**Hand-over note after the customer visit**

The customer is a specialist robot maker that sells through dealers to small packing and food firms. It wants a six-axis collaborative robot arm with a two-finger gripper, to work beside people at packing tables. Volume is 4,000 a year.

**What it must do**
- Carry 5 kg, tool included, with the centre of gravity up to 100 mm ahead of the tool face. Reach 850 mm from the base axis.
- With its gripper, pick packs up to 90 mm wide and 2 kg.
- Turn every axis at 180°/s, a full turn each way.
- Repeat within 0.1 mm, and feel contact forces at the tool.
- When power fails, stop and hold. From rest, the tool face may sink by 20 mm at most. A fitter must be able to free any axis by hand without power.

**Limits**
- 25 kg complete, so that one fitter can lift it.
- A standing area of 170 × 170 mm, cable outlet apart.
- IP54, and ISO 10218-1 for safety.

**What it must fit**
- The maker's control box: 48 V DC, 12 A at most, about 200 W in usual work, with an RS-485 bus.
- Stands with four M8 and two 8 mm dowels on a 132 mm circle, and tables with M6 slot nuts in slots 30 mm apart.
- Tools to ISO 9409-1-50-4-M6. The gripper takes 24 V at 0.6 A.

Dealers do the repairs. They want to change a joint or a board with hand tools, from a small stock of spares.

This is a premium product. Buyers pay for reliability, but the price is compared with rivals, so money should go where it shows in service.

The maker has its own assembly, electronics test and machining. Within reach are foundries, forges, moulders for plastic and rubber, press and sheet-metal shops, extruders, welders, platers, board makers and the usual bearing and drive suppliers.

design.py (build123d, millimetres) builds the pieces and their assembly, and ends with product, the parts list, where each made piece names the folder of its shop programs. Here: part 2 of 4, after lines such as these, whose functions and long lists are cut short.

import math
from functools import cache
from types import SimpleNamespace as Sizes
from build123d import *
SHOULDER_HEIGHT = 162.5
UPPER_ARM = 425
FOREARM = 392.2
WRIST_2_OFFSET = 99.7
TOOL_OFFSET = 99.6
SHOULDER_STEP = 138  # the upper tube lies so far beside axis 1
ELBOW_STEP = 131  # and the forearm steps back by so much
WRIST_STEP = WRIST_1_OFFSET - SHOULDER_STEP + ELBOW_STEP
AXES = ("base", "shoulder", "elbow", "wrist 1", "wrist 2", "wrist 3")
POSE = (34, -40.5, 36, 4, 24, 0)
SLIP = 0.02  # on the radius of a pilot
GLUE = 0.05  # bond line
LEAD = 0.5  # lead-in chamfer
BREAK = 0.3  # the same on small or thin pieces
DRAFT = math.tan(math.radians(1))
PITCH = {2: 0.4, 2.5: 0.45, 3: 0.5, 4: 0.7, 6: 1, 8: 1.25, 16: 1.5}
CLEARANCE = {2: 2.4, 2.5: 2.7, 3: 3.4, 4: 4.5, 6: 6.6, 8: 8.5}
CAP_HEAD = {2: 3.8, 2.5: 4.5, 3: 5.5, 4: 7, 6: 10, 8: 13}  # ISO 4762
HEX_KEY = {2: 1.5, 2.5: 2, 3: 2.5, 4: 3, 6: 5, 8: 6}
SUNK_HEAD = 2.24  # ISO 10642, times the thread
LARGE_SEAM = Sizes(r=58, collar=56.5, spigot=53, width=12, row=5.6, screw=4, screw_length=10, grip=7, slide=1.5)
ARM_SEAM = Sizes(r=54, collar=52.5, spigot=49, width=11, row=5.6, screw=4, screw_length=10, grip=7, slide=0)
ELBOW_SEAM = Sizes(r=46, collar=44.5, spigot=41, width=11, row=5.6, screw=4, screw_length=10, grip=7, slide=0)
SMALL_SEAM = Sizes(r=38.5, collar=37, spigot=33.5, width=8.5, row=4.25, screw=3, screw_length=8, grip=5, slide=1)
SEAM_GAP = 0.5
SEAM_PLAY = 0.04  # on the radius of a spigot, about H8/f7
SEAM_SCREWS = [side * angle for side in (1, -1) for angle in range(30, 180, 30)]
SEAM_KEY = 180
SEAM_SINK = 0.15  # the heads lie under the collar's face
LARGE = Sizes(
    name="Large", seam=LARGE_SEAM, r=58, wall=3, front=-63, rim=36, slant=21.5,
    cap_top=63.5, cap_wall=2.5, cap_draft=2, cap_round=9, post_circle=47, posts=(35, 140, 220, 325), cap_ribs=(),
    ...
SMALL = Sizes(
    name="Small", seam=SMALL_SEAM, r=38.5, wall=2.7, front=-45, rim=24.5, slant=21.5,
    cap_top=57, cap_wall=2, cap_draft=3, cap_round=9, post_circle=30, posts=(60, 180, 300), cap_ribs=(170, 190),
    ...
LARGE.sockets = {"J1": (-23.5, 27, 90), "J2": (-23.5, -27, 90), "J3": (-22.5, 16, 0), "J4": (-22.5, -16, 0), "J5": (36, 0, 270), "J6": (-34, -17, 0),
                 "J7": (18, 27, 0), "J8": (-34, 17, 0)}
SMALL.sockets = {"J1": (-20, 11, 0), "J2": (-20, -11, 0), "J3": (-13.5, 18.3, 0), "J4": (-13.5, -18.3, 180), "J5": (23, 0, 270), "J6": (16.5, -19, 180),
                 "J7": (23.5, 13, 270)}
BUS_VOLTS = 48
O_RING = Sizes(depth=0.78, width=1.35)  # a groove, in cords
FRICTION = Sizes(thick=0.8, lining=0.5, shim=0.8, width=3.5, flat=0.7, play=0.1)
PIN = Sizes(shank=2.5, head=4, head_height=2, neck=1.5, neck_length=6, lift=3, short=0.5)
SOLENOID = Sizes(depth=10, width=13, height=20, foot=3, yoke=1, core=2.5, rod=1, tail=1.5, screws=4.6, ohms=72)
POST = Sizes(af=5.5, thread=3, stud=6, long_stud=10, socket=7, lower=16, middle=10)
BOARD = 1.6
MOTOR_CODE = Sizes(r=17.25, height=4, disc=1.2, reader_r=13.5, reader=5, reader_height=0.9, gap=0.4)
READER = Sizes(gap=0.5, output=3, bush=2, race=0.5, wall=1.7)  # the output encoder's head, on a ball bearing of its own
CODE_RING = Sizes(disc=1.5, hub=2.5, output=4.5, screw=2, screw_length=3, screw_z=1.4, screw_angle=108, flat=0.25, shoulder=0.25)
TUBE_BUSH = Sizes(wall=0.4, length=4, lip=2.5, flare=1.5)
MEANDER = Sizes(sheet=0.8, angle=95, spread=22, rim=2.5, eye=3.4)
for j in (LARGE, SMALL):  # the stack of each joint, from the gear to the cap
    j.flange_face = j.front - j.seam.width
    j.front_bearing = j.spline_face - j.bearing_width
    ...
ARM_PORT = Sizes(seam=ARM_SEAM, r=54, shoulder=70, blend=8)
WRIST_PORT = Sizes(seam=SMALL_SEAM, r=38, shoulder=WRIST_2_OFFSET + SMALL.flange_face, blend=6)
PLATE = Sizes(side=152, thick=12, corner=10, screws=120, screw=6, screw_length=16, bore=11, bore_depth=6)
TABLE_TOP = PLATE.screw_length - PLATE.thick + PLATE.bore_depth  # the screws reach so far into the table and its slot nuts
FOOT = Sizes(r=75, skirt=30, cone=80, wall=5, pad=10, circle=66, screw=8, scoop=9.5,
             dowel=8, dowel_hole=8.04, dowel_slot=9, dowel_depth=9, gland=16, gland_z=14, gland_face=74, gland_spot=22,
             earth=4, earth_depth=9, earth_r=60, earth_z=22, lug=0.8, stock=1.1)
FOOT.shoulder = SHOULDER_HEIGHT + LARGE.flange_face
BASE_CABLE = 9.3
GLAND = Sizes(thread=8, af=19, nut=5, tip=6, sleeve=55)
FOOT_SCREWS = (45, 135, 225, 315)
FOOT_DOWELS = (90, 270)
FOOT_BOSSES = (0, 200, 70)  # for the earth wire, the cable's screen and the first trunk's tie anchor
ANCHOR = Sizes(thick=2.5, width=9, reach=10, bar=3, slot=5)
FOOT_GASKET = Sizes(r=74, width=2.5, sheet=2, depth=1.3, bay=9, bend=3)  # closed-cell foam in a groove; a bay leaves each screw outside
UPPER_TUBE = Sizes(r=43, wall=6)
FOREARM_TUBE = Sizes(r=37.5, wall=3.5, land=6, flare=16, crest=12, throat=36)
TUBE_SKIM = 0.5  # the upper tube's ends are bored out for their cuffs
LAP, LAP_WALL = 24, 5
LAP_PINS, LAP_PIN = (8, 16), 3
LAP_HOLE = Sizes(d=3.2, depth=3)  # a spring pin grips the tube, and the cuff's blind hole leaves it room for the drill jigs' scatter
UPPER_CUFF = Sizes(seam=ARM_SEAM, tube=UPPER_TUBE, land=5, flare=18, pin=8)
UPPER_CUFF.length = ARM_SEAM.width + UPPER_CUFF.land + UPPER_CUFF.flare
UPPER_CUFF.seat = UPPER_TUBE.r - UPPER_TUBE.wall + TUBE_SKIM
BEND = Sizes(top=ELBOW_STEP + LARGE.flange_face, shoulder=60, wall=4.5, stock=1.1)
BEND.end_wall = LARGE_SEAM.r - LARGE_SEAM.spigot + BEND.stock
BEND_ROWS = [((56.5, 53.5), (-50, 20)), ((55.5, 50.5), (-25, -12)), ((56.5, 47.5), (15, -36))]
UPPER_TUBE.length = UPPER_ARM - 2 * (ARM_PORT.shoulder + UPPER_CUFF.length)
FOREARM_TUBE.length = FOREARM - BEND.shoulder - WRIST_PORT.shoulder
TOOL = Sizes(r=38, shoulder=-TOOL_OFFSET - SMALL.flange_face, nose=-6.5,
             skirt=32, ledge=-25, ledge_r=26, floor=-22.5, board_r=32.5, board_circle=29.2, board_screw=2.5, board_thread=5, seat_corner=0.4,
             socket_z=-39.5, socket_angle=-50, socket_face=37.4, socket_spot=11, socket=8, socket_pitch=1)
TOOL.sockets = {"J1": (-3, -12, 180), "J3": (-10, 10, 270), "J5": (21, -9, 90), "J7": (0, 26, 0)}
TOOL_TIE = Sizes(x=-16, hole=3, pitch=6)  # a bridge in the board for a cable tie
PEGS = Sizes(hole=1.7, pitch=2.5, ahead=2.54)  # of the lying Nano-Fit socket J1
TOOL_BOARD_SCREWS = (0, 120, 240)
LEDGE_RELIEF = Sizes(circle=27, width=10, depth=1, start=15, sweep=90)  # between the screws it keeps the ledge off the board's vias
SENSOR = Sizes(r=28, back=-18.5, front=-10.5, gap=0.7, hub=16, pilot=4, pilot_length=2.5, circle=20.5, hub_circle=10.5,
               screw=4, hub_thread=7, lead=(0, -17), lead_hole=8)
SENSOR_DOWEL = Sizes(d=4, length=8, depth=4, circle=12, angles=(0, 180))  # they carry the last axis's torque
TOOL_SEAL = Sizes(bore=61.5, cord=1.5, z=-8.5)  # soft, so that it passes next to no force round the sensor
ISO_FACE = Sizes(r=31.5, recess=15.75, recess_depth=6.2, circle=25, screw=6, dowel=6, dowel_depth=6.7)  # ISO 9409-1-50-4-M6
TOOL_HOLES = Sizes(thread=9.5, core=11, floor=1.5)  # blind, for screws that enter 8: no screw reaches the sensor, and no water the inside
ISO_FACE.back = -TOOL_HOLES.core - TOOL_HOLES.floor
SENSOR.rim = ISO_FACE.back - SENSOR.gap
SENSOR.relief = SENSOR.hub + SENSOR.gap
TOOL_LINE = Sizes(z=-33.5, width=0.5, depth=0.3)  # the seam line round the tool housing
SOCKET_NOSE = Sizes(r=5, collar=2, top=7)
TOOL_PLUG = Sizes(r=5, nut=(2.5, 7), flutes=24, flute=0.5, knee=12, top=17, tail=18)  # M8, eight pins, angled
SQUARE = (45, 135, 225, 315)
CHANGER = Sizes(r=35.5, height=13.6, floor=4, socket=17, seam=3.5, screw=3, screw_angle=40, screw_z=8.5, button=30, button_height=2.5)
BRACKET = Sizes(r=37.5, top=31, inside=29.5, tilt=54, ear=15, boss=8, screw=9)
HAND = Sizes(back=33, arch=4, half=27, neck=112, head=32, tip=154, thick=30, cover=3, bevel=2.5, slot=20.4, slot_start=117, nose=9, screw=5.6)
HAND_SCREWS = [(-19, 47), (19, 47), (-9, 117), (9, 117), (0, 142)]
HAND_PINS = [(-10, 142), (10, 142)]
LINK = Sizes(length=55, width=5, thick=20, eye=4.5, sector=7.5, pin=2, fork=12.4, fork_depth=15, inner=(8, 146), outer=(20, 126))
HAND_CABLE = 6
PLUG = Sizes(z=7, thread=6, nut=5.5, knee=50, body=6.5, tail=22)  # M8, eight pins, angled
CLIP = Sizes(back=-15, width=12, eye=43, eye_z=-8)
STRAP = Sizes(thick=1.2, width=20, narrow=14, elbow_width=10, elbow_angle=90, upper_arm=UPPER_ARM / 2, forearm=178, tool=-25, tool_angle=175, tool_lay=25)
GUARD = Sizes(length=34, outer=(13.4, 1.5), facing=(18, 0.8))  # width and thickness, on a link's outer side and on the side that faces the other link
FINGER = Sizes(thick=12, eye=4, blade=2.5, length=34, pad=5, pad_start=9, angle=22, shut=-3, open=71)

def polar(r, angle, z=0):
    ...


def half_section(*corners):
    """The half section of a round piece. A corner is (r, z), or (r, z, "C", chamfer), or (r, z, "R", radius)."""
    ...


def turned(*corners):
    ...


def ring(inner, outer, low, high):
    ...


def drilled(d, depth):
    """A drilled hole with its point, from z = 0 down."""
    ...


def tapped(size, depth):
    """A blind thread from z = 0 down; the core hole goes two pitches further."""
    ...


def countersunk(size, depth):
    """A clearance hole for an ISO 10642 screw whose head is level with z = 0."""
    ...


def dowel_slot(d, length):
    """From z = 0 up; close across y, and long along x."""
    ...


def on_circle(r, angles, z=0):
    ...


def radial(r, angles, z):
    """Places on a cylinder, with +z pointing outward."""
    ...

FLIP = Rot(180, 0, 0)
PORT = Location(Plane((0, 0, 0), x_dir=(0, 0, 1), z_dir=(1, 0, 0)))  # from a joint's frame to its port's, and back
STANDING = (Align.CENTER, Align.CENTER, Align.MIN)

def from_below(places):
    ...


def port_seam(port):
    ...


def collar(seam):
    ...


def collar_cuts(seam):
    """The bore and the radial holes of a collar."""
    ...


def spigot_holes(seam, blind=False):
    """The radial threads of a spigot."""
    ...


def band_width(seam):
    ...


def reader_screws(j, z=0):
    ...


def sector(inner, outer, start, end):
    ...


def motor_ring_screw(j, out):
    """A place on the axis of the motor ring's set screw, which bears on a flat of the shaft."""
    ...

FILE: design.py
def make_motor_ring(j):
    """A magnetic code disc on a steel hub; it seats on the shaft's end."""
    bore, hub, under = j.brake_seat + SLIP, j.brake_seat + CODE_RING.hub, MOTOR_CODE.height - MOTOR_CODE.disc
    with BuildPart() as body:
        revolve(half_section((bore, 0, "C", 0.2), (hub, 0), (hub, under), (MOTOR_CODE.r, under), (MOTOR_CODE.r, MOTOR_CODE.height),
                             (j.shaft_bore, MOTOR_CODE.height), (j.shaft_bore, under), (bore, under)), Axis.Z)
        with Locations(motor_ring_screw(j, 0)):
            Cylinder(CODE_RING.screw / 2, FRICTION.flat + CODE_RING.hub, align=STANDING, mode=Mode.SUBTRACT)
    return body.part


def make_motor_reader():
    with BuildPart() as body:
        Box(MOTOR_CODE.reader, MOTOR_CODE.reader, MOTOR_CODE.reader_height, align=STANDING)
    return body.part


def motor_reader_spot(z=0):
    return Pos(0, -MOTOR_CODE.reader_r, z)


def ring_screw(j, out):
    """A place on the axis of the output ring's set screw, which bears on the flat of the cable tube."""
    return radial(j.encoder_seat - CODE_RING.flat + out, [CODE_RING.screw_angle], CODE_RING.screw_z)[0]


def encoder_balls(j, gap, z):
    r = j.tube_r + READER.race + gap
    return (r, z - 1.5), (r + 0.6, z - 0.9), (r, z - 0.3)


def make_output_ring(j):
    """The turning half of the output encoder: a hollow hub with its code disc."""
    bore, hub, under, race = j.encoder_seat, j.encoder_seat + CODE_RING.hub, CODE_RING.output - CODE_RING.disc, j.tube_r + READER.race
    plate = j.plate - j.output_ring
    with BuildPart() as body:
        revolve(half_section((bore, 0, "C", 0.1), (hub, 0), (hub, under), (j.encoder_r, under), (j.encoder_r, CODE_RING.output), (race, CODE_RING.output),
                             *encoder_balls(j, 0, plate), (race, plate + READER.bush), (bore, plate + READER.bush)), Axis.Z)
        with Locations(ring_screw(j, 0)):
            Cylinder(CODE_RING.screw / 2, CODE_RING.screw_length, align=STANDING, mode=Mode.SUBTRACT)
    return body.part


def make_output_reader(j):
    """The output encoder's head, a potted ring board under the meander plate (z = 0)."""
    bore, neck = j.tube_r + READER.race + 0.05, j.tube_r + READER.wall
    with BuildPart() as body:
        revolve(half_section((bore, -READER.output), (j.encoder_r, -READER.output), (j.encoder_r, 0), (neck, 0), (neck, READER.bush, "C", BREAK),
                             (bore, READER.bush), *reversed(encoder_balls(j, 0.05, 0))), Axis.Z)
        with Locations(reader_screws(j)):
            Hole(1)
    return body.part


def make_tube_bush(j):
    """It lines a mouth of the cable tube (z = 0), so that the wires turn over plastic."""
    bore, lip = j.tube_bore - TUBE_BUSH.wall, j.tube_r - 0.1
    with BuildPart() as body:
        revolve(half_section((bore, -TUBE_BUSH.length), (j.tube_bore, -TUBE_BUSH.length), (j.tube_bore, 0), (lip, 0), (lip, TUBE_BUSH.lip, "R", 0.2),
                             (bore, TUBE_BUSH.lip, "R", TUBE_BUSH.flare)), Axis.Z)
    return body.part


def tube_mouths(j):
    return [Pos(0, 0, j.tube_seat) * FLIP, Pos(0, 0, j.tube_top)]


def make_solenoid():
    """Open frame and coil; it stands on the board (z = 0)."""
    coil, yoke = SOLENOID.height - SOLENOID.foot - SOLENOID.yoke, SOLENOID.height - SOLENOID.yoke
    rod, core, tail = (r + 0.1 for r in (SOLENOID.rod, SOLENOID.core, SOLENOID.tail))
    with BuildPart() as body:
        Box(SOLENOID.depth, SOLENOID.width, SOLENOID.height, align=STANDING)
        with Locations((0, 0, SOLENOID.foot)):
            Box(SOLENOID.depth, SOLENOID.width - 2 * SOLENOID.yoke, coil, align=STANDING, mode=Mode.SUBTRACT)
            Cylinder(SOLENOID.depth / 2 - 0.1, coil, align=STANDING)
        add(turned((0, 0), (rod, 0), (rod, 2 * SOLENOID.foot), (core, 2 * SOLENOID.foot), (core, yoke), (tail, yoke), (tail, SOLENOID.height), (0, SOLENOID.height)),
            mode=Mode.SUBTRACT)
        with Locations((0, SOLENOID.screws), (0, -SOLENOID.screws)):
            Cylinder(1, SOLENOID.foot, align=STANDING, mode=Mode.SUBTRACT)
    return body.part


def make_solenoid_plunger():
    """Pulled in: its rod passes the board and holds the brake pin down. Its tail stands out of the frame, where a finger frees the brake without power."""
    tip = SMALL.pin_head + PIN.head_height + PIN.neck_length - SMALL.board - BOARD
    pole, back, tail = 2 * SOLENOID.foot, SOLENOID.height - SOLENOID.yoke - PIN.lift, SOLENOID.height + 1
    with BuildPart() as body:
        revolve(half_section((0, tip), (SOLENOID.rod, tip), (SOLENOID.rod, pole), (SOLENOID.core, pole), (SOLENOID.core, back), (SOLENOID.tail, back),
                             (SOLENOID.tail, tail, "C", BREAK), (0, tail)), Axis.Z)
    return body.part


def make_post(length, stud):
    """A hexagon spacer with a stud below and a thread above."""
    with BuildPart() as body:
        with BuildSketch():
            RegularPolygon(POST.af / 2, 6, major_radius=False, rotation=30)
        extrude(amount=length)
        add(turned((0, 0), (POST.thread / 2, 0), (POST.thread / 2, -stud, "C", BREAK), (0, -stud)))
        with Locations((0, 0, length)):
            Hole(POST.thread / 2, POST.socket)
    return body.part


# ================================================================ plate, foot, tubes and bend
def make_mounting_plate():
    with BuildPart() as body:
        with BuildSketch():
            RectangleRounded(PLATE.side, PLATE.side, PLATE.corner)
        extrude(amount=PLATE.thick)
        chamfer(body.edges().group_by(Axis.Z)[-1], LEAD)
        with Locations((0, 0, PLATE.thick)):
            with GridLocations(PLATE.screws, PLATE.screws, 2, 2):
                CounterBoreHole(CLEARANCE[PLATE.screw] / 2, PLATE.bore / 2, PLATE.bore_depth)
        with Locations(on_circle(FOOT.circle, FOOT_SCREWS)):
            Hole(FOOT.screw / 2)
        with Locations(on_circle(FOOT.circle, FOOT_DOWELS)):
            Hole(FOOT.dowel / 2)
    return body.part


def foot_lobes(angles, circle, half, floor, draft=1):
    """Upright tongues that reach in from the foot's rim to a circle."""
    with BuildPart() as lobes:
        with BuildSketch(Plane.XY.offset(floor)):
            with Locations(on_circle(circle + 10, angles)):
                SlotCenterToCenter(20, 2 * half)
        extrude(amount=FOOT.shoulder - floor, taper=-draft)
    return lobes.part


def foot_skin():
    with BuildPart() as skin:
        revolve(half_section((0, 0), (FOOT.r, 0), (FOOT.r - DRAFT * FOOT.skirt, FOOT.skirt, "R", 20), (LARGE.r + 0.2, FOOT.cone, "R", 20),
                             (LARGE.r, FOOT.shoulder), (0, FOOT.shoulder)), Axis.Z)
        add(foot_lobes(FOOT_SCREWS, FOOT.circle + 2.5, FOOT.scoop, FOOT.pad, draft=0.55), mode=Mode.SUBTRACT)
    return skin.part


def foot_room(low=0):
    """The hollow, with bosses for the screws, the dowels and the wiring."""
    top, neck = FOOT.shoulder + LARGE_SEAM.width - SEAM_GAP + FOOT.stock, LARGE_SEAM.spigot - FOOT.stock
    with BuildPart() as room:
        revolve(half_section((0, low), (FOOT.r - FOOT.wall - DRAFT * low, low), (FOOT.r - FOOT.wall - DRAFT * FOOT.skirt, FOOT.skirt),
                             (neck, FOOT.cone), (neck - DRAFT * (top - FOOT.cone), top), (0, top)), Axis.Z)
        add(foot_lobes(FOOT_SCREWS, FOOT.circle + 2.5, FOOT.scoop + 4, -2), mode=Mode.SUBTRACT)
        add(foot_lobes(FOOT_DOWELS, FOOT.circle, FOOT.dowel / 2 + 2, -2), mode=Mode.SUBTRACT)
        add(foot_lobes(FOOT_BOSSES, FOOT.earth_r, 4.5, FOOT.earth_z), mode=Mode.SUBTRACT)
    return room.part


def foot_bosses():
    return from_below(on_circle(FOOT.earth_r, FOOT_BOSSES, FOOT.earth_z))


def gasket_bound(inset):
    """What lies within a line that follows the foot's rim and bends inward round the screws."""
    r = FOOT_GASKET.r - inset
    with BuildSketch() as outline:
        with Locations(Rot(0, 0, FOOT_SCREWS[0])):  # the circle's own vertex falls into a bay
            Circle(r)
        with Locations(on_circle(FOOT.circle + 12.5, FOOT_SCREWS)):
            SlotCenterToCenter(20, 2 * (FOOT_GASKET.bay + inset), mode=Mode.SUBTRACT)
        fillet([corner for corner in outline.vertices() if Vector(corner).length > r - BREAK], FOOT_GASKET.bend - inset)
    return outline.sketch


def foot_gasket(thick):
    """The gasket, or its groove."""
    with BuildPart() as body:
        with BuildSketch():
            add(gasket_bound(0))
            add(gasket_bound(FOOT_GASKET.width), mode=Mode.SUBTRACT)
        extrude(amount=thick)
    return body.part


def make_foot_gasket():
    """Cut from 2 mm sheet, with an adhesive back that holds it in the foot; drawn as squeezed between foot and plate."""
    return foot_gasket(FOOT_GASKET.depth)


def make_foot():
    with BuildPart() as body:
        add(foot_skin())
        with Locations((0, 0, FOOT.shoulder)):
            add(collar(LARGE_SEAM))
            add(collar_cuts(LARGE_SEAM), mode=Mode.SUBTRACT)
        add(foot_room(), mode=Mode.SUBTRACT)
        with Locations(on_circle(FOOT.circle, FOOT_SCREWS)):
            Cylinder(CLEARANCE[FOOT.screw] / 2, FOOT.pad, align=STANDING, mode=Mode.SUBTRACT)
        hole, slot = on_circle(FOOT.circle, FOOT_DOWELS)  # the hole places the foot on its dowels, and the slot clocks it
        with Locations(hole * FLIP):
            add(drilled(FOOT.dowel_hole, FOOT.dowel_depth), mode=Mode.SUBTRACT)
        with BuildSketch():
            with Locations(slot):
                SlotOverall(FOOT.dowel_slot, FOOT.dowel_hole)
        extrude(amount=FOOT.dowel_depth, mode=Mode.SUBTRACT)
        with Locations(foot_bosses()):
            add(tapped(FOOT.earth, FOOT.earth_depth), mode=Mode.SUBTRACT)
        add(foot_gasket(FOOT_GASKET.depth), mode=Mode.SUBTRACT)
        with Locations(radial(FOOT.gland_face, [180], FOOT.gland_z)):
            Cylinder(FOOT.gland_spot / 2, FOOT.wall, align=STANDING, mode=Mode.SUBTRACT)
            Hole(FOOT.gland / 2, 2 * FOOT.wall)
    return body.part


def tube_end(seam, r):
    """The corners of a spigot, from its mouth over the collar's stop to a shoulder of radius r."""
    spigot, stop = seam.spigot - SEAM_PLAY, seam.width - SEAM_GAP
    return [(seam.spigot - seam.grip, 0, "C", LEAD), (spigot, 0, "C", LEAD), (spigot, stop), (spigot + 2, stop), (spigot + 2, seam.width), (r, seam.width, "C", BREAK)]


def cuff(c):
    """A tube's end: the seam's spigot, the flare, and the plug that is bonded and pinned into the tube."""
    seam, tube = c.seam, c.tube
    plug, end = c.seat - GLUE, c.length + LAP
    mouth, bore = seam.spigot - seam.grip, c.seat - LAP_WALL
    with BuildPart() as body:
        revolve(half_section(*tube_end(seam, seam.r), (seam.r, seam.width + c.land, "R", 3), (tube.r, c.length - 6, "R", 12),
                             (tube.r, c.length), (plug, c.length), (plug, end, "C", LEAD), (bore, end, "C", LEAD),
                             (bore, seam.width + c.land + abs(mouth - bore)), (mouth, seam.width + c.land)), Axis.Z)
        add(spigot_holes(seam), mode=Mode.SUBTRACT)
        with Locations(cuff_holes(c)):
            add(drilled(LAP_HOLE.d, LAP_HOLE.depth), mode=Mode.SUBTRACT)
    return body.part


def cuff_holes(c):
    return [radial(c.seat, [0], c.length + z)[0] for z in LAP_PINS]


def make_upper_cuff():
    return cuff(UPPER_CUFF)


def lap_pins(t):
    return [radial(t.r, [0], z)[0] for z in LAP_PINS] + [radial(t.r, [0], t.length - z)[0] for z in LAP_PINS]


def arm_tube(t):
    bore, seat, depth = t.r - t.wall, t.r - t.wall + TUBE_SKIM, LAP + 1
    with BuildPart() as body:
        revolve(half_section((seat, 0, "C", LEAD), (t.r, 0), (t.r, t.length), (seat, t.length, "C", LEAD), (seat, t.length - depth),
                             (bore, t.length - depth), (bore, depth), (seat, depth)), Axis.Z)
        with Locations(lap_pins(t)):
            Hole(LAP_PIN / 2, 2 * t.wall)
    return body.part


def make_upper_tube():
    return arm_tube(UPPER_TUBE)


FOREARM_SPIGOTS = ((ELBOW_SEAM, Pos()), (SMALL_SEAM, Pos(0, 0, FOREARM_TUBE.length) * Rot(0, 180, 0)))


def make_forearm_tube():
    """One piece from band to band: the flare at the elbow runs out of the tube in two blends, and each end is its seam's spigot."""
    t, bore = FOREARM_TUBE, FOREARM_TUBE.r - FOREARM_TUBE.wall
    elbow, wrist = tube_end(ELBOW_SEAM, ELBOW_SEAM.r), [(r, t.length - z, *edge) for r, z, *edge in tube_end(SMALL_SEAM, t.r)]
    crest, neck, mouth = ELBOW_SEAM.width + t.land, t.length - SMALL_SEAM.width - t.wall, SMALL_SEAM.spigot - SMALL_SEAM.grip
    with BuildPart() as body:
        revolve(half_section(*elbow, (ELBOW_SEAM.r, crest, "R", t.crest), (t.r, crest + t.flare, "R", t.throat), *reversed(wrist),
                             (mouth, neck), (bore, neck - bore + mouth)), Axis.Z)
        for seam, place in FOREARM_SPIGOTS:
            with Locations(place):
                add(spigot_holes(seam), mode=Mode.SUBTRACT)
    return body.part


BEND_SEAMS = ((LARGE_SEAM, Pos(0, 0, BEND.top)), (ELBOW_SEAM, port_seam(BEND)))


def bend_loft(wall, end_wall):
    """The bend's outside, or its hollow; the origin lies where the elbow's axis meets the forearm's."""
    rows = [((LARGE_SEAM.r, BEND.top), (-LARGE_SEAM.r, BEND.top)), *BEND_ROWS, ((BEND.shoulder, ELBOW_SEAM.r), (BEND.shoulder, -ELBOW_SEAM.r))]
    with BuildPart() as body:
        for k, (throat, back) in enumerate(rows):
            throat, back = Vector(throat[0], 0, throat[1]), Vector(back[0], 0, back[1])
            across = throat - back
            with BuildSketch(Plane((throat + back) / 2, x_dir=across, z_dir=across.cross(Vector(0, 1, 0)))):
                Circle(across.length / 2 - (end_wall if k in (0, len(rows) - 1) else wall))
        loft()
    return body.part


def make_elbow_bend():
    with BuildPart() as body:
        add(bend_loft(0, 0))
        add(bend_loft(BEND.wall, BEND.end_wall), mode=Mode.SUBTRACT)
        for seam, place in BEND_SEAMS:
            with Locations(place):
                add(collar(seam))
                add(collar_cuts(seam), mode=Mode.SUBTRACT)
    return body.part


# ================================================================ tool end
TOOL_SEAM = Pos(0, 0, TOOL.shoulder) * FLIP
TOOL_SOCKET = radial(TOOL.socket_face, [TOOL.socket_angle], TOOL.socket_z)[0]
TOOL_PLUG_PLACE = TOOL_SOCKET * Rot(0, 0, -90)


def tool_shell():
    """Only the sensor's rim lies on the floor; a recess leaves its measuring hub free"""
    bore, skirt, recess = SMALL_SEAM.spigot, TOOL.skirt, SENSOR.back - SENSOR.gap
    with BuildPart() as body:
        revolve(half_section((0, TOOL.floor), (TOOL.ledge_r, TOOL.floor), (TOOL.ledge_r, TOOL.ledge), (bore, TOOL.ledge), (bore, TOOL.shoulder),
                             (TOOL.r, TOOL.shoulder, "C", BREAK), (TOOL.r, TOOL.nose, "R", 3), (skirt, TOOL.nose, "C", LEAD), (skirt, SENSOR.back + 2),
                             (SENSOR.r + SLIP, SENSOR.back + 2, "C", LEAD), (SENSOR.r + SLIP, SENSOR.back, "C", TOOL.seat_corner),
                             (SENSOR.relief, SENSOR.back), (SENSOR.relief, recess), (0, recess)), Axis.Z)
        Hole(SENSOR.hub_circle)
        add(ring(TOOL.r - TOOL_LINE.depth, TOOL.r, TOOL_LINE.z - TOOL_LINE.width, TOOL_LINE.z), mode=Mode.SUBTRACT)
        with Locations(TOOL_SEAM):
            add(collar(SMALL_SEAM))
            add(collar_cuts(SMALL_SEAM), mode=Mode.SUBTRACT)
    return body.part


def make_tool_housing():
    with BuildPart() as body:
        add(tool_shell())
        with BuildSketch(Plane.XY.offset(TOOL.ledge)):
            for angle in TOOL_BOARD_SCREWS:
                with BuildLine(mode=Mode.PRIVATE):
                    middle = CenterArc((0, 0), LEDGE_RELIEF.circle, angle + LEDGE_RELIEF.start, LEDGE_RELIEF.sweep)
                SlotArc(middle, LEDGE_RELIEF.width)
        extrude(amount=LEDGE_RELIEF.depth, mode=Mode.SUBTRACT)
        with Locations([place * FLIP for place in on_circle(SENSOR.circle, SQUARE, TOOL.floor)]):
            add(countersunk(SENSOR.screw, SENSOR.back - TOOL.floor), mode=Mode.SUBTRACT)
        with Locations([place * FLIP for place in on_circle(TOOL.board_circle, TOOL_BOARD_SCREWS, TOOL.ledge)]):
            add(tapped(TOOL.board_screw, TOOL.board_thread), mode=Mode.SUBTRACT)
        with Locations(SENSOR.lead):
            Hole(SENSOR.lead_hole / 2)
        with Locations(on_circle(SENSOR.circle, SENSOR_DOWEL.angles)):
            Hole(SENSOR_DOWEL.d / 2)
        with Locations(TOOL_SOCKET):
            Cylinder(TOOL.socket_spot / 2, 2, align=STANDING, mode=Mode.SUBTRACT)
            Hole(TOOL.socket / 2, 6)
    return body.part


def tool_seal_groove():
    half = O_RING.width * TOOL_SEAL.cord / 2
    return TOOL_SEAL.z - half, TOOL_SEAL.z + half


def sensor_dowels():
    """Two stand in the housing and two in the flange; each slides into a radial slot of the sensor, which its two pilots centre."""
    return (on_circle(SENSOR.circle, SENSOR_DOWEL.angles, SENSOR.back - SENSOR_DOWEL.depth)
            + on_circle(SENSOR_DOWEL.circle, SENSOR_DOWEL.angles, SENSOR.front - SENSOR_DOWEL.depth))


def make_tool_flange():
    pilot_end, relief = SENSOR.front + SENSOR.pilot_length + BREAK, SENSOR.relief
    with BuildPart() as body:
        revolve(half_section((0, pilot_end), (SENSOR.pilot, pilot_end), (SENSOR.pilot, SENSOR.front, "C", BREAK), (relief, SENSOR.front),
                             (relief, ISO_FACE.back, "C", LEAD), (ISO_FACE.r, ISO_FACE.back, "C", LEAD), (ISO_FACE.r, 0, "C", LEAD),
                             (ISO_FACE.recess, 0, "C", LEAD), (ISO_FACE.recess, -ISO_FACE.recess_depth), (0, -ISO_FACE.recess_depth)), Axis.Z)
        add(ring(TOOL_SEAL.bore / 2, TOOL.skirt, *tool_seal_groove()), mode=Mode.SUBTRACT)
        with Locations(on_circle(ISO_FACE.circle, SQUARE)):
            Hole(ISO_FACE.screw / 2, TOOL_HOLES.thread)
            Hole((ISO_FACE.screw - PITCH[ISO_FACE.screw]) / 2, TOOL_HOLES.core)
        with Locations(on_circle(SENSOR_DOWEL.circle, SENSOR_DOWEL.angles)):
            Hole(SENSOR_DOWEL.d / 2)
        with Locations((ISO_FACE.circle, 0)):
            add(drilled(ISO_FACE.dowel, ISO_FACE.dowel_depth), mode=Mode.SUBTRACT)
        with Locations(on_circle(SENSOR.hub_circle, SQUARE, -ISO_FACE.recess_depth)):
            add(countersunk(SENSOR.screw, -SENSOR.front), mode=Mode.SUBTRACT)
    return body.part


def make_tool_board():
    """Its parts face the joint, so it lies turned over in the tool's frame."""
    with BuildPart() as body:
        Cylinder(TOOL.board_r, BOARD, align=STANDING)
        with Locations(on_circle(TOOL.board_circle, TOOL_BOARD_SCREWS)):
            Hole(CLEARANCE[TOOL.board_screw] / 2)
        with Locations((SENSOR.lead[0], -SENSOR.lead[1])):
            Hole(SENSOR.lead_hole / 2)
        with Locations(tool_tie_holes()):
            Hole(TOOL_TIE.hole / 2)
        x, y, _ = TOOL.sockets["J1"]
        with Locations([(x - PEGS.ahead, y + side * PEGS.pitch / 2) for side in (1, -1)]):
            Hole(PEGS.hole / 2)
    return body.part


def tool_tie_holes():
    return [Vector(TOOL_TIE.x, side * TOOL_TIE.pitch / 2) for side in (1, -1)]


def make_force_sensor():
    """Its rim is screwed and dowelled to the tool housing, and its hub to the flange"""
    pilot_end = SENSOR.front + SENSOR.pilot_length
    with BuildPart() as body:
        revolve(half_section((0, SENSOR.back), (SENSOR.r, SENSOR.back, "C", LEAD), (SENSOR.r, SENSOR.rim), (SENSOR.hub, SENSOR.rim), (SENSOR.hub, SENSOR.front),
                             (SENSOR.pilot - SLIP, SENSOR.front), (SENSOR.pilot - SLIP, pilot_end, "C", BREAK), (0, pilot_end)), Axis.Z)
        with Locations(on_circle(SENSOR.circle, SQUARE)):
            Hole(SENSOR.screw / 2)
        with Locations(on_circle(SENSOR.hub_circle, SQUARE, SENSOR.front)):
            Hole(SENSOR.screw / 2, SENSOR.hub_thread)
        with Locations([place * Pos(0, 0, -LEAD) for place in sensor_dowels()]):
            add(dowel_slot(SENSOR_DOWEL.d, SENSOR_DOWEL.length + 2 * LEAD), mode=Mode.SUBTRACT)
    return body.part


def make_tool_socket():
    """M8, eight pins (IEC 61076-2-104)."""
    r, nose = TOOL.socket / 2, SOCKET_NOSE
    with BuildPart() as body:
        revolve(half_section((0, -5), (r, -5, "C", LEAD), (r, 0), (nose.r, 0), (nose.r, nose.collar), (r, nose.collar), (r, nose.top, "C", LEAD), (0, nose.top)), Axis.Z)
    return body.part


def make_tool_plug():
    """Its knurled nut screws onto the tool socket, and its cable leaves along x."""
    r, (low, high) = TOOL_PLUG.r, TOOL_PLUG.nut
    with BuildPart() as body:
        revolve(half_section((0, high), (TOOL.socket / 2, high), (TOOL.socket / 2, low), (r, low), (r, TOOL_PLUG.top, "R", 2), (0, TOOL_PLUG.top)), Axis.Z)
        with BuildSketch(Plane.XY.offset(low)):
            with PolarLocations(r, TOOL_PLUG.flutes):
                Rectangle(TOOL_PLUG.flute, TOOL_PLUG.flute, rotation=45)
        extrude(amount=high - low, mode=Mode.SUBTRACT)
        with Locations(Pos(0, 0, TOOL_PLUG.knee) * Rot(0, 90, 0)):
            Cone(r - LEAD, HAND_CABLE / 2 + 1, TOOL_PLUG.tail, align=STANDING)
    return body.part


# ================================================================ gripper (bought)
CHANGER_SOCKET = Pos(0, CHANGER.r, PLUG.z) * Rot(-90, 0, 0)


def flush_screw(d):
    """What shows of a screw that lies level with z = 0: the gap round its head, and its socket."""
    with BuildPart() as cuts:
        with BuildSketch():
            Circle(d / 2)
            Circle(0.41 * d, mode=Mode.SUBTRACT)
            RegularPolygon(0.22 * d, 6)
        extrude(amount=1.5, both=True)
    return cuts.part

def make_quick_changer():
    """Its seam, its screw and its release button are drawn as part of it"""
    with BuildPart() as body:
        revolve(half_section((0, -3), (ISO_FACE.recess - SLIP, -3, "C", LEAD), (ISO_FACE.recess - SLIP, 0), (CHANGER.r, 0, "C", 3), (CHANGER.r, CHANGER.height, "C", LEAD),
                             (CHANGER.socket, CHANGER.height, "C", LEAD), (CHANGER.socket, CHANGER.floor), (0, CHANGER.floor)), Axis.Z)
        with Locations(on_circle(ISO_FACE.circle, SQUARE, CHANGER.height)):
            CounterBoreHole(CLEARANCE[ISO_FACE.screw] / 2, 5.5, CHANGER.height - CHANGER.floor)
        with Locations((ISO_FACE.circle, 0)):
            add(dowel_slot(ISO_FACE.dowel, 5), mode=Mode.SUBTRACT)
        with Locations(CHANGER_SOCKET):
            Hole(TOOL.socket / 2, PLUG.thread + 1)
        with BuildSketch(Plane.XY.offset(CHANGER.seam)):
            with PolarLocations(0, 2):
                add(sector(CHANGER.r - LEAD, CHANGER.r + 1, -78, 78))
        extrude(amount=LEAD, dir=(0, 0, 1), mode=Mode.SUBTRACT)
        with Locations(radial(CHANGER.r, [CHANGER.screw_angle], CHANGER.screw_z)):
            add(flush_screw(CHANGER.screw), mode=Mode.SUBTRACT)
        with BuildSketch(Plane.XY.offset(CHANGER.height - 2 * LEAD)):
            add(sector(CHANGER.r - 1, CHANGER.r + LEAD, -CHANGER.button, CHANGER.button))
        extrude(amount=CHANGER.button_height, dir=(0, 0, -1))
    return body.part


def make_gripper_bracket():
    """Its latch in the changer and the gripper's tilt setting between its ears are drawn fixed"""
    with BuildPart() as body:
        with BuildSketch(Plane.XZ):
            with Locations((0, BRACKET.tilt)):
                Circle(BRACKET.ear)
            Polygon((-BRACKET.ear - 5, BRACKET.top - 4), (BRACKET.ear + 5, BRACKET.top - 4), (BRACKET.ear, BRACKET.tilt), (-BRACKET.ear, BRACKET.tilt), align=None)
        extrude(amount=BRACKET.r, both=True)
        add(turned((0, 0), (BRACKET.r, 0), (BRACKET.r, BRACKET.tilt + BRACKET.ear + 1, "R", 8), (0, BRACKET.tilt + BRACKET.ear + 1)), mode=Mode.INTERSECT)
        Box(2 * BRACKET.r, 2 * BRACKET.inside, HAND.tip, align=STANDING, mode=Mode.SUBTRACT)
        revolve(half_section((0, CHANGER.floor + 1), (CHANGER.socket - SLIP, CHANGER.floor + 1, "C", LEAD), (CHANGER.socket - SLIP, CHANGER.height),
                             (CHANGER.r, CHANGER.height, "C", LEAD), (CHANGER.r, CHANGER.height + 4), (BRACKET.r, CHANGER.height + 8),
                             (BRACKET.r, BRACKET.top, "R", 4), (0, BRACKET.top)), Axis.Z)
        with Locations(radial(HAND.half, (90, 270), BRACKET.tilt)):
            Cylinder(BRACKET.boss, BRACKET.inside - HAND.half, align=STANDING)
        with Locations(radial(BRACKET.r, (90, 270), BRACKET.tilt)):
            add(flush_screw(BRACKET.screw), mode=Mode.SUBTRACT)
    return body.part


def hand_outline(inset):
    half, head, back, tip = HAND.half - inset, HAND.head - inset, HAND.back + inset, HAND.tip - inset
    corners = [(half, back + HAND.arch, 8), (half, HAND.neck, 20), (head, HAND.neck + 11, 18), (head, tip, 23 - inset)]
    with BuildSketch() as outline:
        Polygon((0, back), *[(y, z) for y, z, _ in corners], *[(-y, z) for y, z, _ in reversed(corners)], align=None)
        for y, z, radius in corners:
            fillet([outline.vertices().sort_by_distance((side * y, z, 0))[0] for side in (1, -1)], radius)
        fillet(outline.vertices().sort_by(Axis.Y)[0], 4 * half)
    return outline.sketch


def make_gripper_body():
    with BuildPart() as body:
        with BuildSketch(Plane.YZ):
            add(hand_outline(0))
            with Locations([(side * y, z) for side in (1, -1) for y, z in (LINK.inner, LINK.outer)]):
                Circle(LINK.pin + SLIP, mode=Mode.SUBTRACT)
        extrude(amount=HAND.thick / 2, both=True)
        with Locations((0, 0, HAND.slot_start)):
            Box(HAND.slot, 3 * HAND.head, HAND.tip, align=STANDING, mode=Mode.SUBTRACT)
        with BuildSketch(Plane.YZ):  # the nose closes the gap between the fingers
            with Locations((0, HAND.tip)):
                Rectangle(HAND.nose, HAND.nose / 2, align=(Align.CENTER, Align.MAX))
            with Locations([(side * LINK.inner[0], LINK.inner[1]) for side in (1, -1)]):
                Circle(LINK.sector + BREAK, mode=Mode.SUBTRACT)
        extrude(amount=HAND.slot / 2, both=True)
    return body.part


def make_gripper_cover():
    """The heads of its five screws are drawn as part of it"""
    face = Plane.YZ.offset(HAND.thick / 2 + HAND.cover)
    with BuildPart() as body:
        with BuildSketch(Plane.YZ.offset(HAND.thick / 2)):
            add(hand_outline(0.5))
        extrude(amount=HAND.cover)
        chamfer(body.edges().group_by(Axis.X)[-1], HAND.bevel)
        with Locations([face.location * Pos(*spot) for spot in HAND_SCREWS]):
            add(flush_screw(HAND.screw), mode=Mode.SUBTRACT)
        with BuildSketch(face):
            with Locations(HAND_PINS):
                Circle(1.3)
        extrude(amount=-1.5, mode=Mode.SUBTRACT)
    return body.part


def finger_link(root):
    """It turns about x at the origin, and is forked at its far end."""
    with BuildPart() as body:
        with BuildSketch(Plane.YZ):
            Circle(root)
            Rectangle(LINK.width, LINK.length, align=(Align.CENTER, Align.MIN))
            with Locations((0, LINK.length)):
                Circle(LINK.eye)
                Circle(LINK.pin + SLIP, mode=Mode.SUBTRACT)
        extrude(amount=LINK.thick / 2, both=True)
        with Locations((0, 0, LINK.length)):
            Box(LINK.fork, 3 * LINK.eye, 2 * LINK.fork_depth, mode=Mode.SUBTRACT)
        Cylinder(LINK.pin, HAND.thick - 1, rotation=(0, 90, 0))
    return body.part


def make_inner_link():
    return finger_link(LINK.sector)


def make_outer_link():
    return finger_link(LINK.eye)


def make_link_guard(width, thick):
    with BuildPart() as body:
        with BuildSketch(Plane.XZ.offset(-LINK.width / 2)):
            with Locations((0, LINK.length / 2)):
                RectangleRounded(width, GUARD.length, 3)
        extrude(amount=-thick)
    return body.part


def make_fingertip():
    """The origin lies on the inner link's pin."""
    heel = (LINK.outer[0] - LINK.inner[0], LINK.outer[1] - LINK.inner[1])
    with BuildPart() as body:
        with BuildSketch(Plane.YZ):
            SlotCenterPoint((heel[0] / 2, heel[1] / 2), heel, FINGER.blade)
            with Locations((0, 0), heel):
                Circle(FINGER.eye)
            Rectangle(FINGER.blade, FINGER.length, align=(Align.MIN, Align.MIN))
        extrude(amount=FINGER.thick / 2, both=True)
        with Locations((0, 0, 0), (0, *heel)):
            Cylinder(LINK.pin, LINK.thick, rotation=(0, 90, 0))
    return body.part


def make_finger_pad():
    with BuildPart() as body:
        with Locations((0, -FINGER.pad / 2, FINGER.pad_start)):
            Box(LINK.thick - 2, FINGER.pad, FINGER.length + 1 - FINGER.pad_start, align=STANDING)
        fillet(body.edges().filter_by(Axis.Y), 3)
    return body.part


def make_gripper_plug():
    """Its cable leaves along x."""
    knee = PLUG.knee - CHANGER.r
    with BuildPart() as body:
        revolve(half_section((0, -PLUG.thread), (TOOL.socket / 2, -PLUG.thread, "C", LEAD), (TOOL.socket / 2, 0), (PLUG.nut, 0), (PLUG.nut, knee - 8),
                             (PLUG.body, knee - 8), (PLUG.body, knee + 8, "R", 3), (0, knee + 8)), Axis.Z)
        with Locations(Pos(0, 0, knee) * Rot(0, 90, 0)):
            Cone(PLUG.body - 1, HAND_CABLE / 2 + 1.5, PLUG.tail, align=STANDING)
    return body.part


def make_cable_holder():
    with BuildPart() as body:
        with BuildSketch(Plane.YZ):
            with Locations((-CLIP.eye + 2.5, (CLIP.back + CHANGER.height) / 2 - 0.5)):
                RectangleRounded(15, CHANGER.height - CLIP.back, 3)
            with Locations((-CLIP.eye, CLIP.eye_z)):
                Circle(HAND_CABLE / 2, mode=Mode.SUBTRACT)
        extrude(amount=CLIP.width / 2, both=True)
        add(turned((0, 2 * CLIP.back), (TOOL.r + 0.5, 2 * CLIP.back), (TOOL.r + 0.5, 0), (CHANGER.r, 3), (CHANGER.r, CHANGER.height), (0, CHANGER.height)), mode=Mode.SUBTRACT)
    return body.part


def strap_eye(r):
    return r + STRAP.thick + HAND_CABLE / 2 - 0.2


def make_strap(r, width, across=0):
    """Hook-and-loop tape, wound round the arm, with a loop for a cable."""
    with BuildPart() as body:
        add(ring(r, r + STRAP.thick, -width / 2, width / 2))
        with Locations(Pos(strap_eye(r), 0) * Rot(across, 0, 0)):
            Cylinder(HAND_CABLE / 2 + STRAP.thick, width)
            Hole(HAND_CABLE / 2, width / 2)
    return body.part


# ================================================================ standard parts
def key_socket(across, top, depth):
    with BuildPart() as socket:
        with BuildSketch(Plane.XY.offset(top)):
            RegularPolygon(across / 2, 6, major_radius=False)
        extrude(amount=-depth)
    return socket.part


def make_cap_screw(d, length):
    """ISO 4762."""
    with BuildPart() as body:
        revolve(half_section((0, -length), (d / 2, -length, "C", 0.1 * d), (d / 2, 0), (CAP_HEAD[d] / 2, 0), (CAP_HEAD[d] / 2, d, "C", 0.1 * d), (0, d)), Axis.Z)
        add(key_socket(HEX_KEY[d], d, 0.55 * d), mode=Mode.SUBTRACT)
    return body.part


def make_sunk_screw(d, length):
    """ISO 10642."""
    head = SUNK_HEAD * d / 2
    with BuildPart() as body:
        revolve(half_section((0, -length), (d / 2, -length, "C", 0.1 * d), (d / 2, d / 2 - head), (head, 0), (0, 0)), Axis.Z)
        add(key_socket(HEX_KEY[d] - 0.5, 0, 0.45 * d), mode=Mode.SUBTRACT)
    return body.part


def make_button_screw(d, length):
    """ISO 7380."""
    with BuildPart() as body:
        revolve(half_section((0, -length), (d / 2, -length, "C", 0.1 * d), (d / 2, 0), (0.95 * d, 0), (0.95 * d, 0.1 * d), (0.55 * d, 0.55 * d, "R", 0.3 * d), (0, 0.55 * d)), Axis.Z)
        add(key_socket(HEX_KEY[d] - 0.5, 0.55 * d, 0.35 * d), mode=Mode.SUBTRACT)
    return body.part


def make_set_screw(d, length):
    """ISO 4026."""
    with BuildPart() as body:
        revolve(half_section((0, -length), (d / 2, -length, "C", 0.12 * d), (d / 2, 0), (0, 0)), Axis.Z)
        add(key_socket(d / 2, 0, d / 2), mode=Mode.SUBTRACT)
    return body.part


def make_dowel(d, length):
    """ISO 2338."""
    with BuildPart() as body:
        Cylinder(d / 2, length, align=STANDING)
        chamfer(body.edges().filter_by(GeomType.CIRCLE), BREAK)
    return body.part


def make_spring_pin(d, length):
    """ISO 8752, drawn as driven in; it is sold a tenth larger than its hole."""
    with BuildPart() as body:
        revolve(half_section((0.3 * d, 0), (d / 2, 0, "C", BREAK), (d / 2, length, "C", BREAK), (0.3 * d, length)), Axis.Z)
        Box(d, 0.1 * d, length, align=(Align.MIN, Align.CENTER, Align.MIN), mode=Mode.SUBTRACT)
    return body.part


def make_tie_anchor():
    """A tab with a screw hole, and a slot that leaves a bar for a cable tie."""
    with BuildPart() as body:
        with BuildSketch():
            Circle(ANCHOR.width / 2)
            Rectangle(ANCHOR.reach + ANCHOR.bar / 2, ANCHOR.width, align=(Align.MAX, Align.CENTER))
            Circle(CLEARANCE[FOOT.earth] / 2, mode=Mode.SUBTRACT)
            with Locations((ANCHOR.bar - ANCHOR.reach, 0)):
                Rectangle(ANCHOR.bar, ANCHOR.slot, mode=Mode.SUBTRACT)
        extrude(amount=ANCHOR.thick)
    return body.part


def make_cable_gland():
    """With its bend sleeve, closed on the base cable."""
    with BuildPart() as body:
        revolve(half_section((0, -GLAND.thread), (FOOT.gland / 2, -GLAND.thread, "C", LEAD), (FOOT.gland / 2, GLAND.nut),
                             (GLAND.tip, GLAND.sleeve, "R", 1), (0, GLAND.sleeve)), Axis.Z)
        with BuildSketch():
            RegularPolygon(GLAND.af / 2, 6, major_radius=False)
        extrude(amount=GLAND.nut)
        Hole(BASE_CABLE / 2)
    return body.part


# ================================================================ where the pieces stand
PLATE_PLACE = Pos(0, 0, TABLE_TOP)
FOOT_PLACE = PLATE_PLACE * Pos(0, 0, PLATE.thick)
J1 = FOOT_PLACE * Pos(0, 0, SHOULDER_HEIGHT) * Rot(0, 0, POSE[0])
J2 = J1 * PORT * Pos(0, 0, SHOULDER_STEP) * Rot(0, 0, 90 + POSE[1])
J3 = J2 * Pos(UPPER_ARM, 0, 0) * Rot(0, 0, 180)
BEND_PLACE = J3 * Pos(0, 0, -ELBOW_STEP) * Rot(0, 0, 180 + POSE[2])
J4 = BEND_PLACE * Pos(FOREARM, 0, 0) * Rot(0, 180, 0)
J5 = J4 * Pos(0, 0, -WRIST_STEP) * Rot(0, 0, -90 - POSE[3]) * PORT
J6 = J5 * Pos(0, 0, -WRIST_2_OFFSET) * Rot(0, 0, -POSE[4]) * PORT
TOOL_PLACE = J6 * Pos(0, 0, -TOOL_OFFSET) * Rot(0, 0, -POSE[5]) * FLIP
JOINTS = (J1, J2, J3, J4, J5, J6)
JOINT_SIZES = (LARGE, LARGE, LARGE, SMALL, SMALL, SMALL)
TURNS = (-POSE[0], -90 - POSE[1], 180 + POSE[2], -90 - POSE[3], -POSE[4], -POSE[5])
OUTPUTS = [frame * Rot(0, 0, turn) for frame, turn in zip(JOINTS, TURNS)]
# A cable tube fits its hub at each quarter turn, and takes the one at which a key reaches the encoder's set screw.
TUBES = [frame * Rot(0, 0, math.remainder(turn + j.tube_clock, 90)) for frame, turn, j in zip(JOINTS, TURNS, JOINT_SIZES)]

LARGE_SEAMS = [frame * Pos(0, 0, LARGE.flange_face) for frame in OUTPUTS[:3]]
SMALL_SEAMS = [frame * Pos(0, 0, SMALL.flange_face) for frame in OUTPUTS[3:]] + [J4 * port_seam(WRIST_PORT)]
ARM_SEAMS = [frame * port_seam(ARM_PORT) for frame in (J2, J3)]
ELBOW_SEAMS = [BEND_PLACE * port_seam(BEND)]
SEAMS = [(seam, place) for seam, places in ((LARGE_SEAM, LARGE_SEAMS), (ARM_SEAM, ARM_SEAMS), (ELBOW_SEAM, ELBOW_SEAMS), (SMALL_SEAM, SMALL_SEAMS)) for place in places]
UPPER_TUBE_PLACE = ARM_SEAMS[0] * Pos(0, 0, UPPER_CUFF.length)
GLAND_PLACE = FOOT_PLACE * radial(FOOT.gland_face, [180], FOOT.gland_z)[0]
EARTH_PLACE, SCREEN_PLACE, ANCHOR_PLACE = (FOOT_PLACE * boss for boss in foot_bosses())
TOOL_BOARD_PLACE = TOOL_PLACE * Pos(0, 0, TOOL.ledge) * FLIP

HAND_SIDES = [TOOL_PLACE * Rot(0, 0, turn) for turn in (0, 180)]
INNER_LINKS = [side * Pos(0, *LINK.inner) * Rot(-FINGER.angle, 0, 0) for side in HAND_SIDES]
OUTER_LINKS = [side * Pos(0, *LINK.outer) * Rot(-FINGER.angle, 0, 0) for side in HAND_SIDES]
FINGERTIPS = [link * Pos(0, 0, LINK.length) * Rot(FINGER.angle, 0, 0) for link in INNER_LINKS]

# The cable straps, each with its eye on +x. The three on the arm are there for a tool with an outside lead.
UPPER_STRAP = J2 * PORT * Pos(0, 0, STRAP.upper_arm) * Rot(0, 0, -90)
ELBOW_STRAP = BEND_PLACE * Pos(0, 0, BEND.top + band_width(LARGE_SEAM) / 2) * Rot(0, 0, STRAP.elbow_angle)
FOREARM_STRAP = BEND_PLACE * PORT * Pos(0, 0, STRAP.forearm) * Rot(0, 0, -90)
TOOL_STRAP = TOOL_PLACE * Pos(0, 0, STRAP.tool) * Rot(0, 0, STRAP.tool_angle)


def at(*heights):
    return [Pos(0, 0, z) for z in heights]


def in_housings(j, piece, places=(Location(),)):
    """The copies of a piece in the three joints of one size."""
    return [frame * place * piece for frame, size in zip(JOINTS, JOINT_SIZES) if size is j for place in places]


def on_outputs(j, piece, places=(Location(),), frames=OUTPUTS):
    """The same for what turns with the output."""
    return [frame * place * piece for frame, size in zip(frames, JOINT_SIZES) if size is j for place in places]


def in_all_joints(piece, places, frames=JOINTS):
    """The copies of a piece that both sizes share."""
    return [frame * place * piece for frame, j in zip(frames, JOINT_SIZES) for place in places(j)]


def placed(piece, places, frame=Location()):
    return [frame * place * piece for place in places]


def seam_screws(size):
    return [place * hole for seam, place in SEAMS if seam.screw == size for hole in radial(seam.collar - SEAM_SINK, SEAM_SCREWS, seam.row)]


def seam_keys():
    return [place * radial(seam.collar - SEAM_SINK, [SEAM_KEY], seam.row)[0] for seam, place in SEAMS]


def encoder_screws():
    return [frame * Pos(0, 0, z) * place(j, CODE_RING.screw_length) for joint, tube, j in zip(JOINTS, TUBES, JOINT_SIZES)
            for frame, z, place in ((joint, j.motor_ring, motor_ring_screw), (tube, j.output_ring, ring_screw))]


def point(frame, *local):
    return [round(v, 3) for v in (frame * Pos(*local or (0, 0, 0))).position]


def way(frame, *local):
    return [round(v, 6) for v in ((frame * Pos(*local)).position - frame.position).normalized()]


def shift(frame, *local):
    return [round(v, 3) for v in (frame * Pos(*local)).position - frame.position]


def copies(name, count, lot=0):
    return [f"{name}-{lot * count + n + 1}" for n in range(count)]


@cache
def joint_copies(k):
    """The names of the copies in joint k."""
    j, lot = JOINT_SIZES[k], k % 3
    sized = lambda name, count: copies(f"{j.name} {name}", count, lot)
    before = sum(len(size.posts) for size in JOINT_SIZES[:k])
    at_posts = lambda name: copies(name, before + len(j.posts))[before:]
    single = ("cap", "gasket", "flexspline", "roller outer ring", "roller inner ring", "circular spline", "wave generator", "output flange", "cable tube",
              "flange seal", "motor seal", "motor shaft", "stator", "rotor", "preload spring", "carrier", "bore clip", "brake guide", "brake pin", "brake star",
              "motor encoder ring", "drive board", "output encoder ring", "output encoder reader", "meander plate", "brim O-ring", "spline O-ring", "brake shim",
              "gear retaining ring", "bearing spacer")
    return Sizes(
        **{name.replace("O-", "").replace(" ", "_"): sized(name, 1)[0] for name in single}, housing=HOUSINGS[k],
        gear_screws=sized("gear screw", j.gear_screws), flange_screws=sized("flange screw", j.gear_screws), cap_posts=sized("cap post", len(j.posts)),
        inner_rings=sized("bearing inner ring", 2), outer_rings=sized("bearing outer ring", 2), clips=sized("retaining ring", 2),
        friction_rings=sized("friction ring", 2), linings=sized("brake lining", 2), bushes=sized("cable bush", 2), brake_springs=sized("brake wave spring", j.brake_springs),
        carrier_posts=at_posts("Carrier post"), board_posts=at_posts("Board post"), cap_screws=at_posts("Cap screw"),
        solenoid_screws=copies("Solenoid screw", 2, k), reader_screws=copies("Reader screw", 2, k), motor_reader=f"Motor encoder reader-{k + 1}",
        ring_screws=copies("Encoder ring screw", 2, k), tube_screws=copies("Cable tube screw", len(SQUARE), k), key=f"Shaft key-{k + 1}",
        pin_spring=f"Brake pin spring-{k + 1}", solenoid=f"Brake solenoid-{k + 1}", plunger=f"Solenoid plunger-{k + 1}")


def seam_copies(n):
    """The names of the copies in seam n: six seams take large screws, four small ones."""
    large, count = n < 6, len(SEAM_SCREWS)
    slide = [f"Large slide ring-{n + 1}" if large else f"Small slide ring-{n - 5}"] if SEAMS[n][0].slide else []
    screws = copies("Large seam screw", count, n) if large else copies("Small seam screw", count, n - 6)
    return Sizes(screws=screws, key=f"Alignment screw-{n + 1}", band=BANDS[n], slide=slide)


# ================================================================ wiring
# Rails:  48 V from the control box, by the base cable, and from board to board (J1, J2) on red and black wires. The box limits it to 12 A (570 W),
#         and plans the moves within that. The wrists' thin wires hang on the elbow's outlet J8, behind a fuse of 5 A.
#         12 V, 5 V and 3.3 V are made on each drive board; 24 V 0.6 A, 5 V and 3.3 V on the tool board.
# Motors: a three-phase bridge on each drive board (J5), 12 A (15 peak) in the large joints and 1.6 A (2.9 peak) in the small.
#         When the 48 V fails, a capacitor keeps the bridge's lower switches on for a second, which shorts the motor until the pin has caught.
# Brakes: two low-side switches in series, on 48 V (J6).  Encoders: the motor's reader sits under the board, the output's is on J7.
# Tool:   the force sensor is on J7 of the tool board and the M8 socket on J5. An electronic fuse switches the socket's 24 V and limits it
#         to 0.75 A, its two outputs are self-protected 2 A switches, and its four inputs are clamped. The gripper's cable plugs into it.
# Bus:    RS-485 on a twisted pair from board to board (J3, J4), ended on the tool board.
# Stop:   the stop button is on the pendant. The control box slows the arm, then cuts the 48 V. Each of a joint's two processors
#         takes the torque off and drops the brake by itself, when it disagrees with the other or the bus falls silent.
# Holds:  each trunk is tied on both sides of its axis, so that no twist reaches a plug. Its plugs pass the cable tubes.
# Twist:  between the holds the power wires lie loose beside the bus pair, and half a turn of slack lies round each axis under the cap.
#         They are thin and fine-stranded, two to a pole up to the elbow, because most of the twist gathers in the cable tube.
SENSOR_WIRES = (("+3V3", "red"), ("GND", "black"), ("SCK", "yellow"), ("MISO", "green"), ("MOSI", "blue"), ("CS", "white"))
SOCKET_WIRES = (("AI2", "white"), ("AI3", "brown"), ("DI1", "green"), ("DI0", "yellow"), ("+24V", "grey"), ("DO1", "pink"), ("DO0", "blue"), ("GND", "red"))
SUPPLY = f"+{BUS_VOLTS}V"
POWER_WIRES = (("GND", "black"), (SUPPLY, "red"))
FUSED_WIRES = (("GND", "black"), (f"{SUPPLY}_FUSED>{SUPPLY}", "red"))
BUS_WIRES = (("BUS_A", "white"), ("BUS_B", "black"))
BUS_WIRE, LEAD_WIRE, SENSOR_WIRE = "AWG26 PTFE flex", "AWG26 PTFE", "AWG30 PTFE"
BASE_WIRE, DRAIN_WIRE = "AWG16 PTFE", "AWG22 PTFE"
# Free lengths; the trunks from the base cable to the tool board.
TRUNKS = {"power": (378, 354, 505, 775, 303, 280, 215), "bus": (372, 340, 505, 765, 293, 249, 207)}
LANES = {"power": 1.5, "bus": -1.5}  # the two lie side by side
FOOT_RISE = ((32, 28, 22), (12, 6, 30), (0, 0, 60))
SERVICE_LOOP = ((0.56, 45, 8), (0.56, 95, 10), (0.52, 140, 11), (0.27, 175, 10))  # share of the posts' circle, angle from the first post, height over the tube
LARGE.leads = Sizes(motor=75, brake=22, encoder=25, branches={"J1": 61, "J2": 61, "J3": 66, "J4": 66, "J8": 84}, arch=57, aside=10, bundle=3.4)
SMALL.leads = Sizes(motor=60, brake=45, encoder=22, branches={"J1": 35, "J2": 35, "J3": 27, "J4": 27}, arch=45, aside=2, bundle=2.6)
LEADS = Sizes(base=120, jacket=20, earth=115, screen=45, cores=38, foot=35, sensor=33, socket=42, tool=25)  # only the first stretch of the base cable
HAND_RUNS = Sizes(socket=110, tool=110, plug=145)
TWISTED = {"cover": "twisted"}
THREADED = {"fitted_in_place": True}  # the crimped wires are threaded first, and then pushed into their housing
FOOT_PLUGS = Sizes(r=36, angle=125, kinds={"power": ("XT30 2", 10), "bus": ("JST SM 2", 21)})  # series and height of the two pairs that part the base cable from the arm
TIE_ANGLE = 25  # from the post
PORT_LANE = -11  # where a trunk passes the board's flat edge
READER_LEAD = 40  # where the lead leaves the output encoder's reader


def board_end(k, ref):
    return {"board": joint_copies(k).drive_board if k < 6 else "Tool board-1", "ref": ref}


def lead_end(copy, place, pitch):
    return {"on": copy, "by": "lead", "at": point(place), "out": way(place, 0, 0, 1), "row": way(place, 0, 1, 0), "pitch": pitch}


def wires_between(first, second, wires, size, amps):
    return [[net, f"{first}.{pin}", f"{second}.{pin}", f"{size} {colour}", amps] for pin, (net, colour) in enumerate(wires, 1)]


def lead(name, after, first, second, length, points, wires, size, amps):
    return {"name": name, "after": after, "ends": {"a": first, "b": second}, "runs": [{"via": ["a", length, *points, "b"]}],
            "wires": wires_between("a", "b", wires, size, amps)}


def rim_tie(k, post, turn, ref, lane, onward):
    """A trunk passes inside a post, is tied to the meander plate's rim, and goes on round the axis (turn: 1 or -1) to its socket."""
    j, stack = JOINT_SIZES[k], JOINTS[k]
    z, (x, y, _) = j.plate + MEANDER.sheet + j.leads.bundle / 2, j.sockets[ref]
    tie = on_circle(j.post_circle - 2 + lane, [post + turn * TIE_ANGLE], z)[0]
    return Sizes(plug=board_end(k, ref), hold=tie_on(joint_copies(k).meander_plate, stack * tie * Rot(-90 * turn, 0, 0)), length=j.leads.branches[ref],
                 branch=[point(stack, x + 4, y + 2 * turn, j.leads.arch if lane > 0 else z + 3)],
                 trunk=[point(stack, *spot) for spot in (polar(j.post_circle - POST.af - 1 + lane, post, z + 2), *onward)])


def tie_on(copy, place):
    return {"tie": copy, "at": point(place), "along": way(place, 0, 0, 1)}


def tube_side(k, what, outlet="J1"):
    """From the first post round the axis and down the cable tube."""
    j, lane = JOINT_SIZES[k], LANES[what]
    loop = [polar(share * j.post_circle + lane, j.posts[0] - angle, j.tube_top + height) for share, angle, height in SERVICE_LOOP]
    return rim_tie(k, j.posts[0], 1, outlet if what == "power" else "J3", lane, [*loop, (-lane, 0, j.tube_top), (-lane, 0, j.tube_seat)])


def port_side(k, what):
    """From the last post past the board's flat edge to the port's axis."""
    j, lane = JOINT_SIZES[k], LANES[what]
    return rim_tie(k, j.posts[-1], -1, "J2" if what == "power" else "J4", lane,
                   [(j.flat + 3, PORT_LANE - lane, j.plate), (j.flat + 4, PORT_LANE - lane, j.board - 5), (j.stator_r + 7, -j.leads.aside - lane, 6)])


def tool_side(what):
    """The last trunk is tied to the tool board, and turns back to its socket."""
    z, ref = BOARD + SMALL.leads.bundle / 2, "J1" if what == "power" else "J3"
    return Sizes(plug=board_end(6, ref), hold=tie_on("Tool board-1", TOOL_BOARD_PLACE * Pos(TOOL_TIE.x, -LANES[what], z) * Rot(0, -90, 0)), length=LEADS.tool,
                 branch=[point(TOOL_BOARD_PLACE, TOOL_TIE.x - 9, TOOL.sockets[ref][1] / 2, z + 1)], trunk=[])


def foot_plug(what, side, mates):
    """One half of an inline pair; side: 1 on the base cable, -1 on the trunk."""
    series, z = FOOT_PLUGS.kinds[what]
    place = FOOT_PLACE * on_circle(FOOT_PLUGS.r, [FOOT_PLUGS.angle], z)[0]
    return {"by": series, "at": point(place), "out": way(place, 0, side, 0), "row": way(place, 1, 0, 0), "mates": mates}


def foot_side(what):
    """From a plug pair over the tie anchor and up to axis 1."""
    lane = LANES[what]
    tie = ANCHOR_PLACE * Pos(-ANCHOR.reach, 0, ANCHOR.thick + LARGE.leads.bundle - 1 + lane) * Rot(90, 0, 0)
    return Sizes(plug=foot_plug(what, -1, f"Base cable.{what}"), hold=tie_on("Tie anchor-1", tie), length=LEADS.foot, branch=[],
                 trunk=[point(FOOT_PLACE, x - lane, y, z - lane) for x, y, z in FOOT_RISE])


def trunk(n, what, near, far, middle=(), power=POWER_WIRES):
    """Power or bus, to board n from the one before. Two wires of a pole share the solder cup of their XT30."""
    j, unit = (JOINT_SIZES[n], f"{AXES[n]} joint") if n < 6 else (SMALL, "tool end")
    later = {"after": f"@{unit}"}
    after, near_when, far_when = {0: ("Anchor screw-1", {}, later), 6: ("Tool socket-1", later, {})}.get(n, (later["after"], {}, {}))  # foot and tool end bring theirs
    free = {"via": ["near tie", TRUNKS[what][n], *near.trunk, *middle, *reversed(far.trunk), "far tie"]}
    return {"name": f"{what.capitalize()} to {unit}", "after": after,
            "ends": {"near": near.plug | near_when, "far": far.plug | far_when}, "holds": {"near tie": near.hold | near_when, "far tie": far.hold | far_when},
            "runs": [free | (TWISTED if what == "bus" or unit == "elbow joint" else {}),
                     *({"via": [f"{name} tie", side.length, *side.branch, name], **TWISTED} for name, side in (("near", near), ("far", far)))],
            "wires": (j.wires_a_pole * wires_between("near", "far", power, j.wire, j.bus_amps / j.wires_a_pole) if what == "power"
                      else wires_between("near", "far", BUS_WIRES, BUS_WIRE, 0.1))}


def trunks(what):
    lane = LANES[what]
    upper_arm = [point(J2, x, lane, 0) for x in (ARM_PORT.shoulder, UPPER_ARM - ARM_PORT.shoulder)]
    forearm = [point(BEND_PLACE, x, lane, z) for x, z in ((10, 15), (BEND.shoulder, 0), (FOREARM - BEND.shoulder, 0))]
    return [trunk(0, what, foot_side(what), tube_side(0, what)),
            trunk(1, what, port_side(0, what), tube_side(1, what)),
            trunk(2, what, port_side(1, what), port_side(2, what), upper_arm),
            trunk(3, what, tube_side(2, what, "J8"), port_side(3, what), forearm, FUSED_WIRES),
            trunk(4, what, tube_side(3, what), port_side(4, what)),
            trunk(5, what, tube_side(4, what), port_side(5, what)),
            trunk(6, what, tube_side(5, what), tool_side(what))]
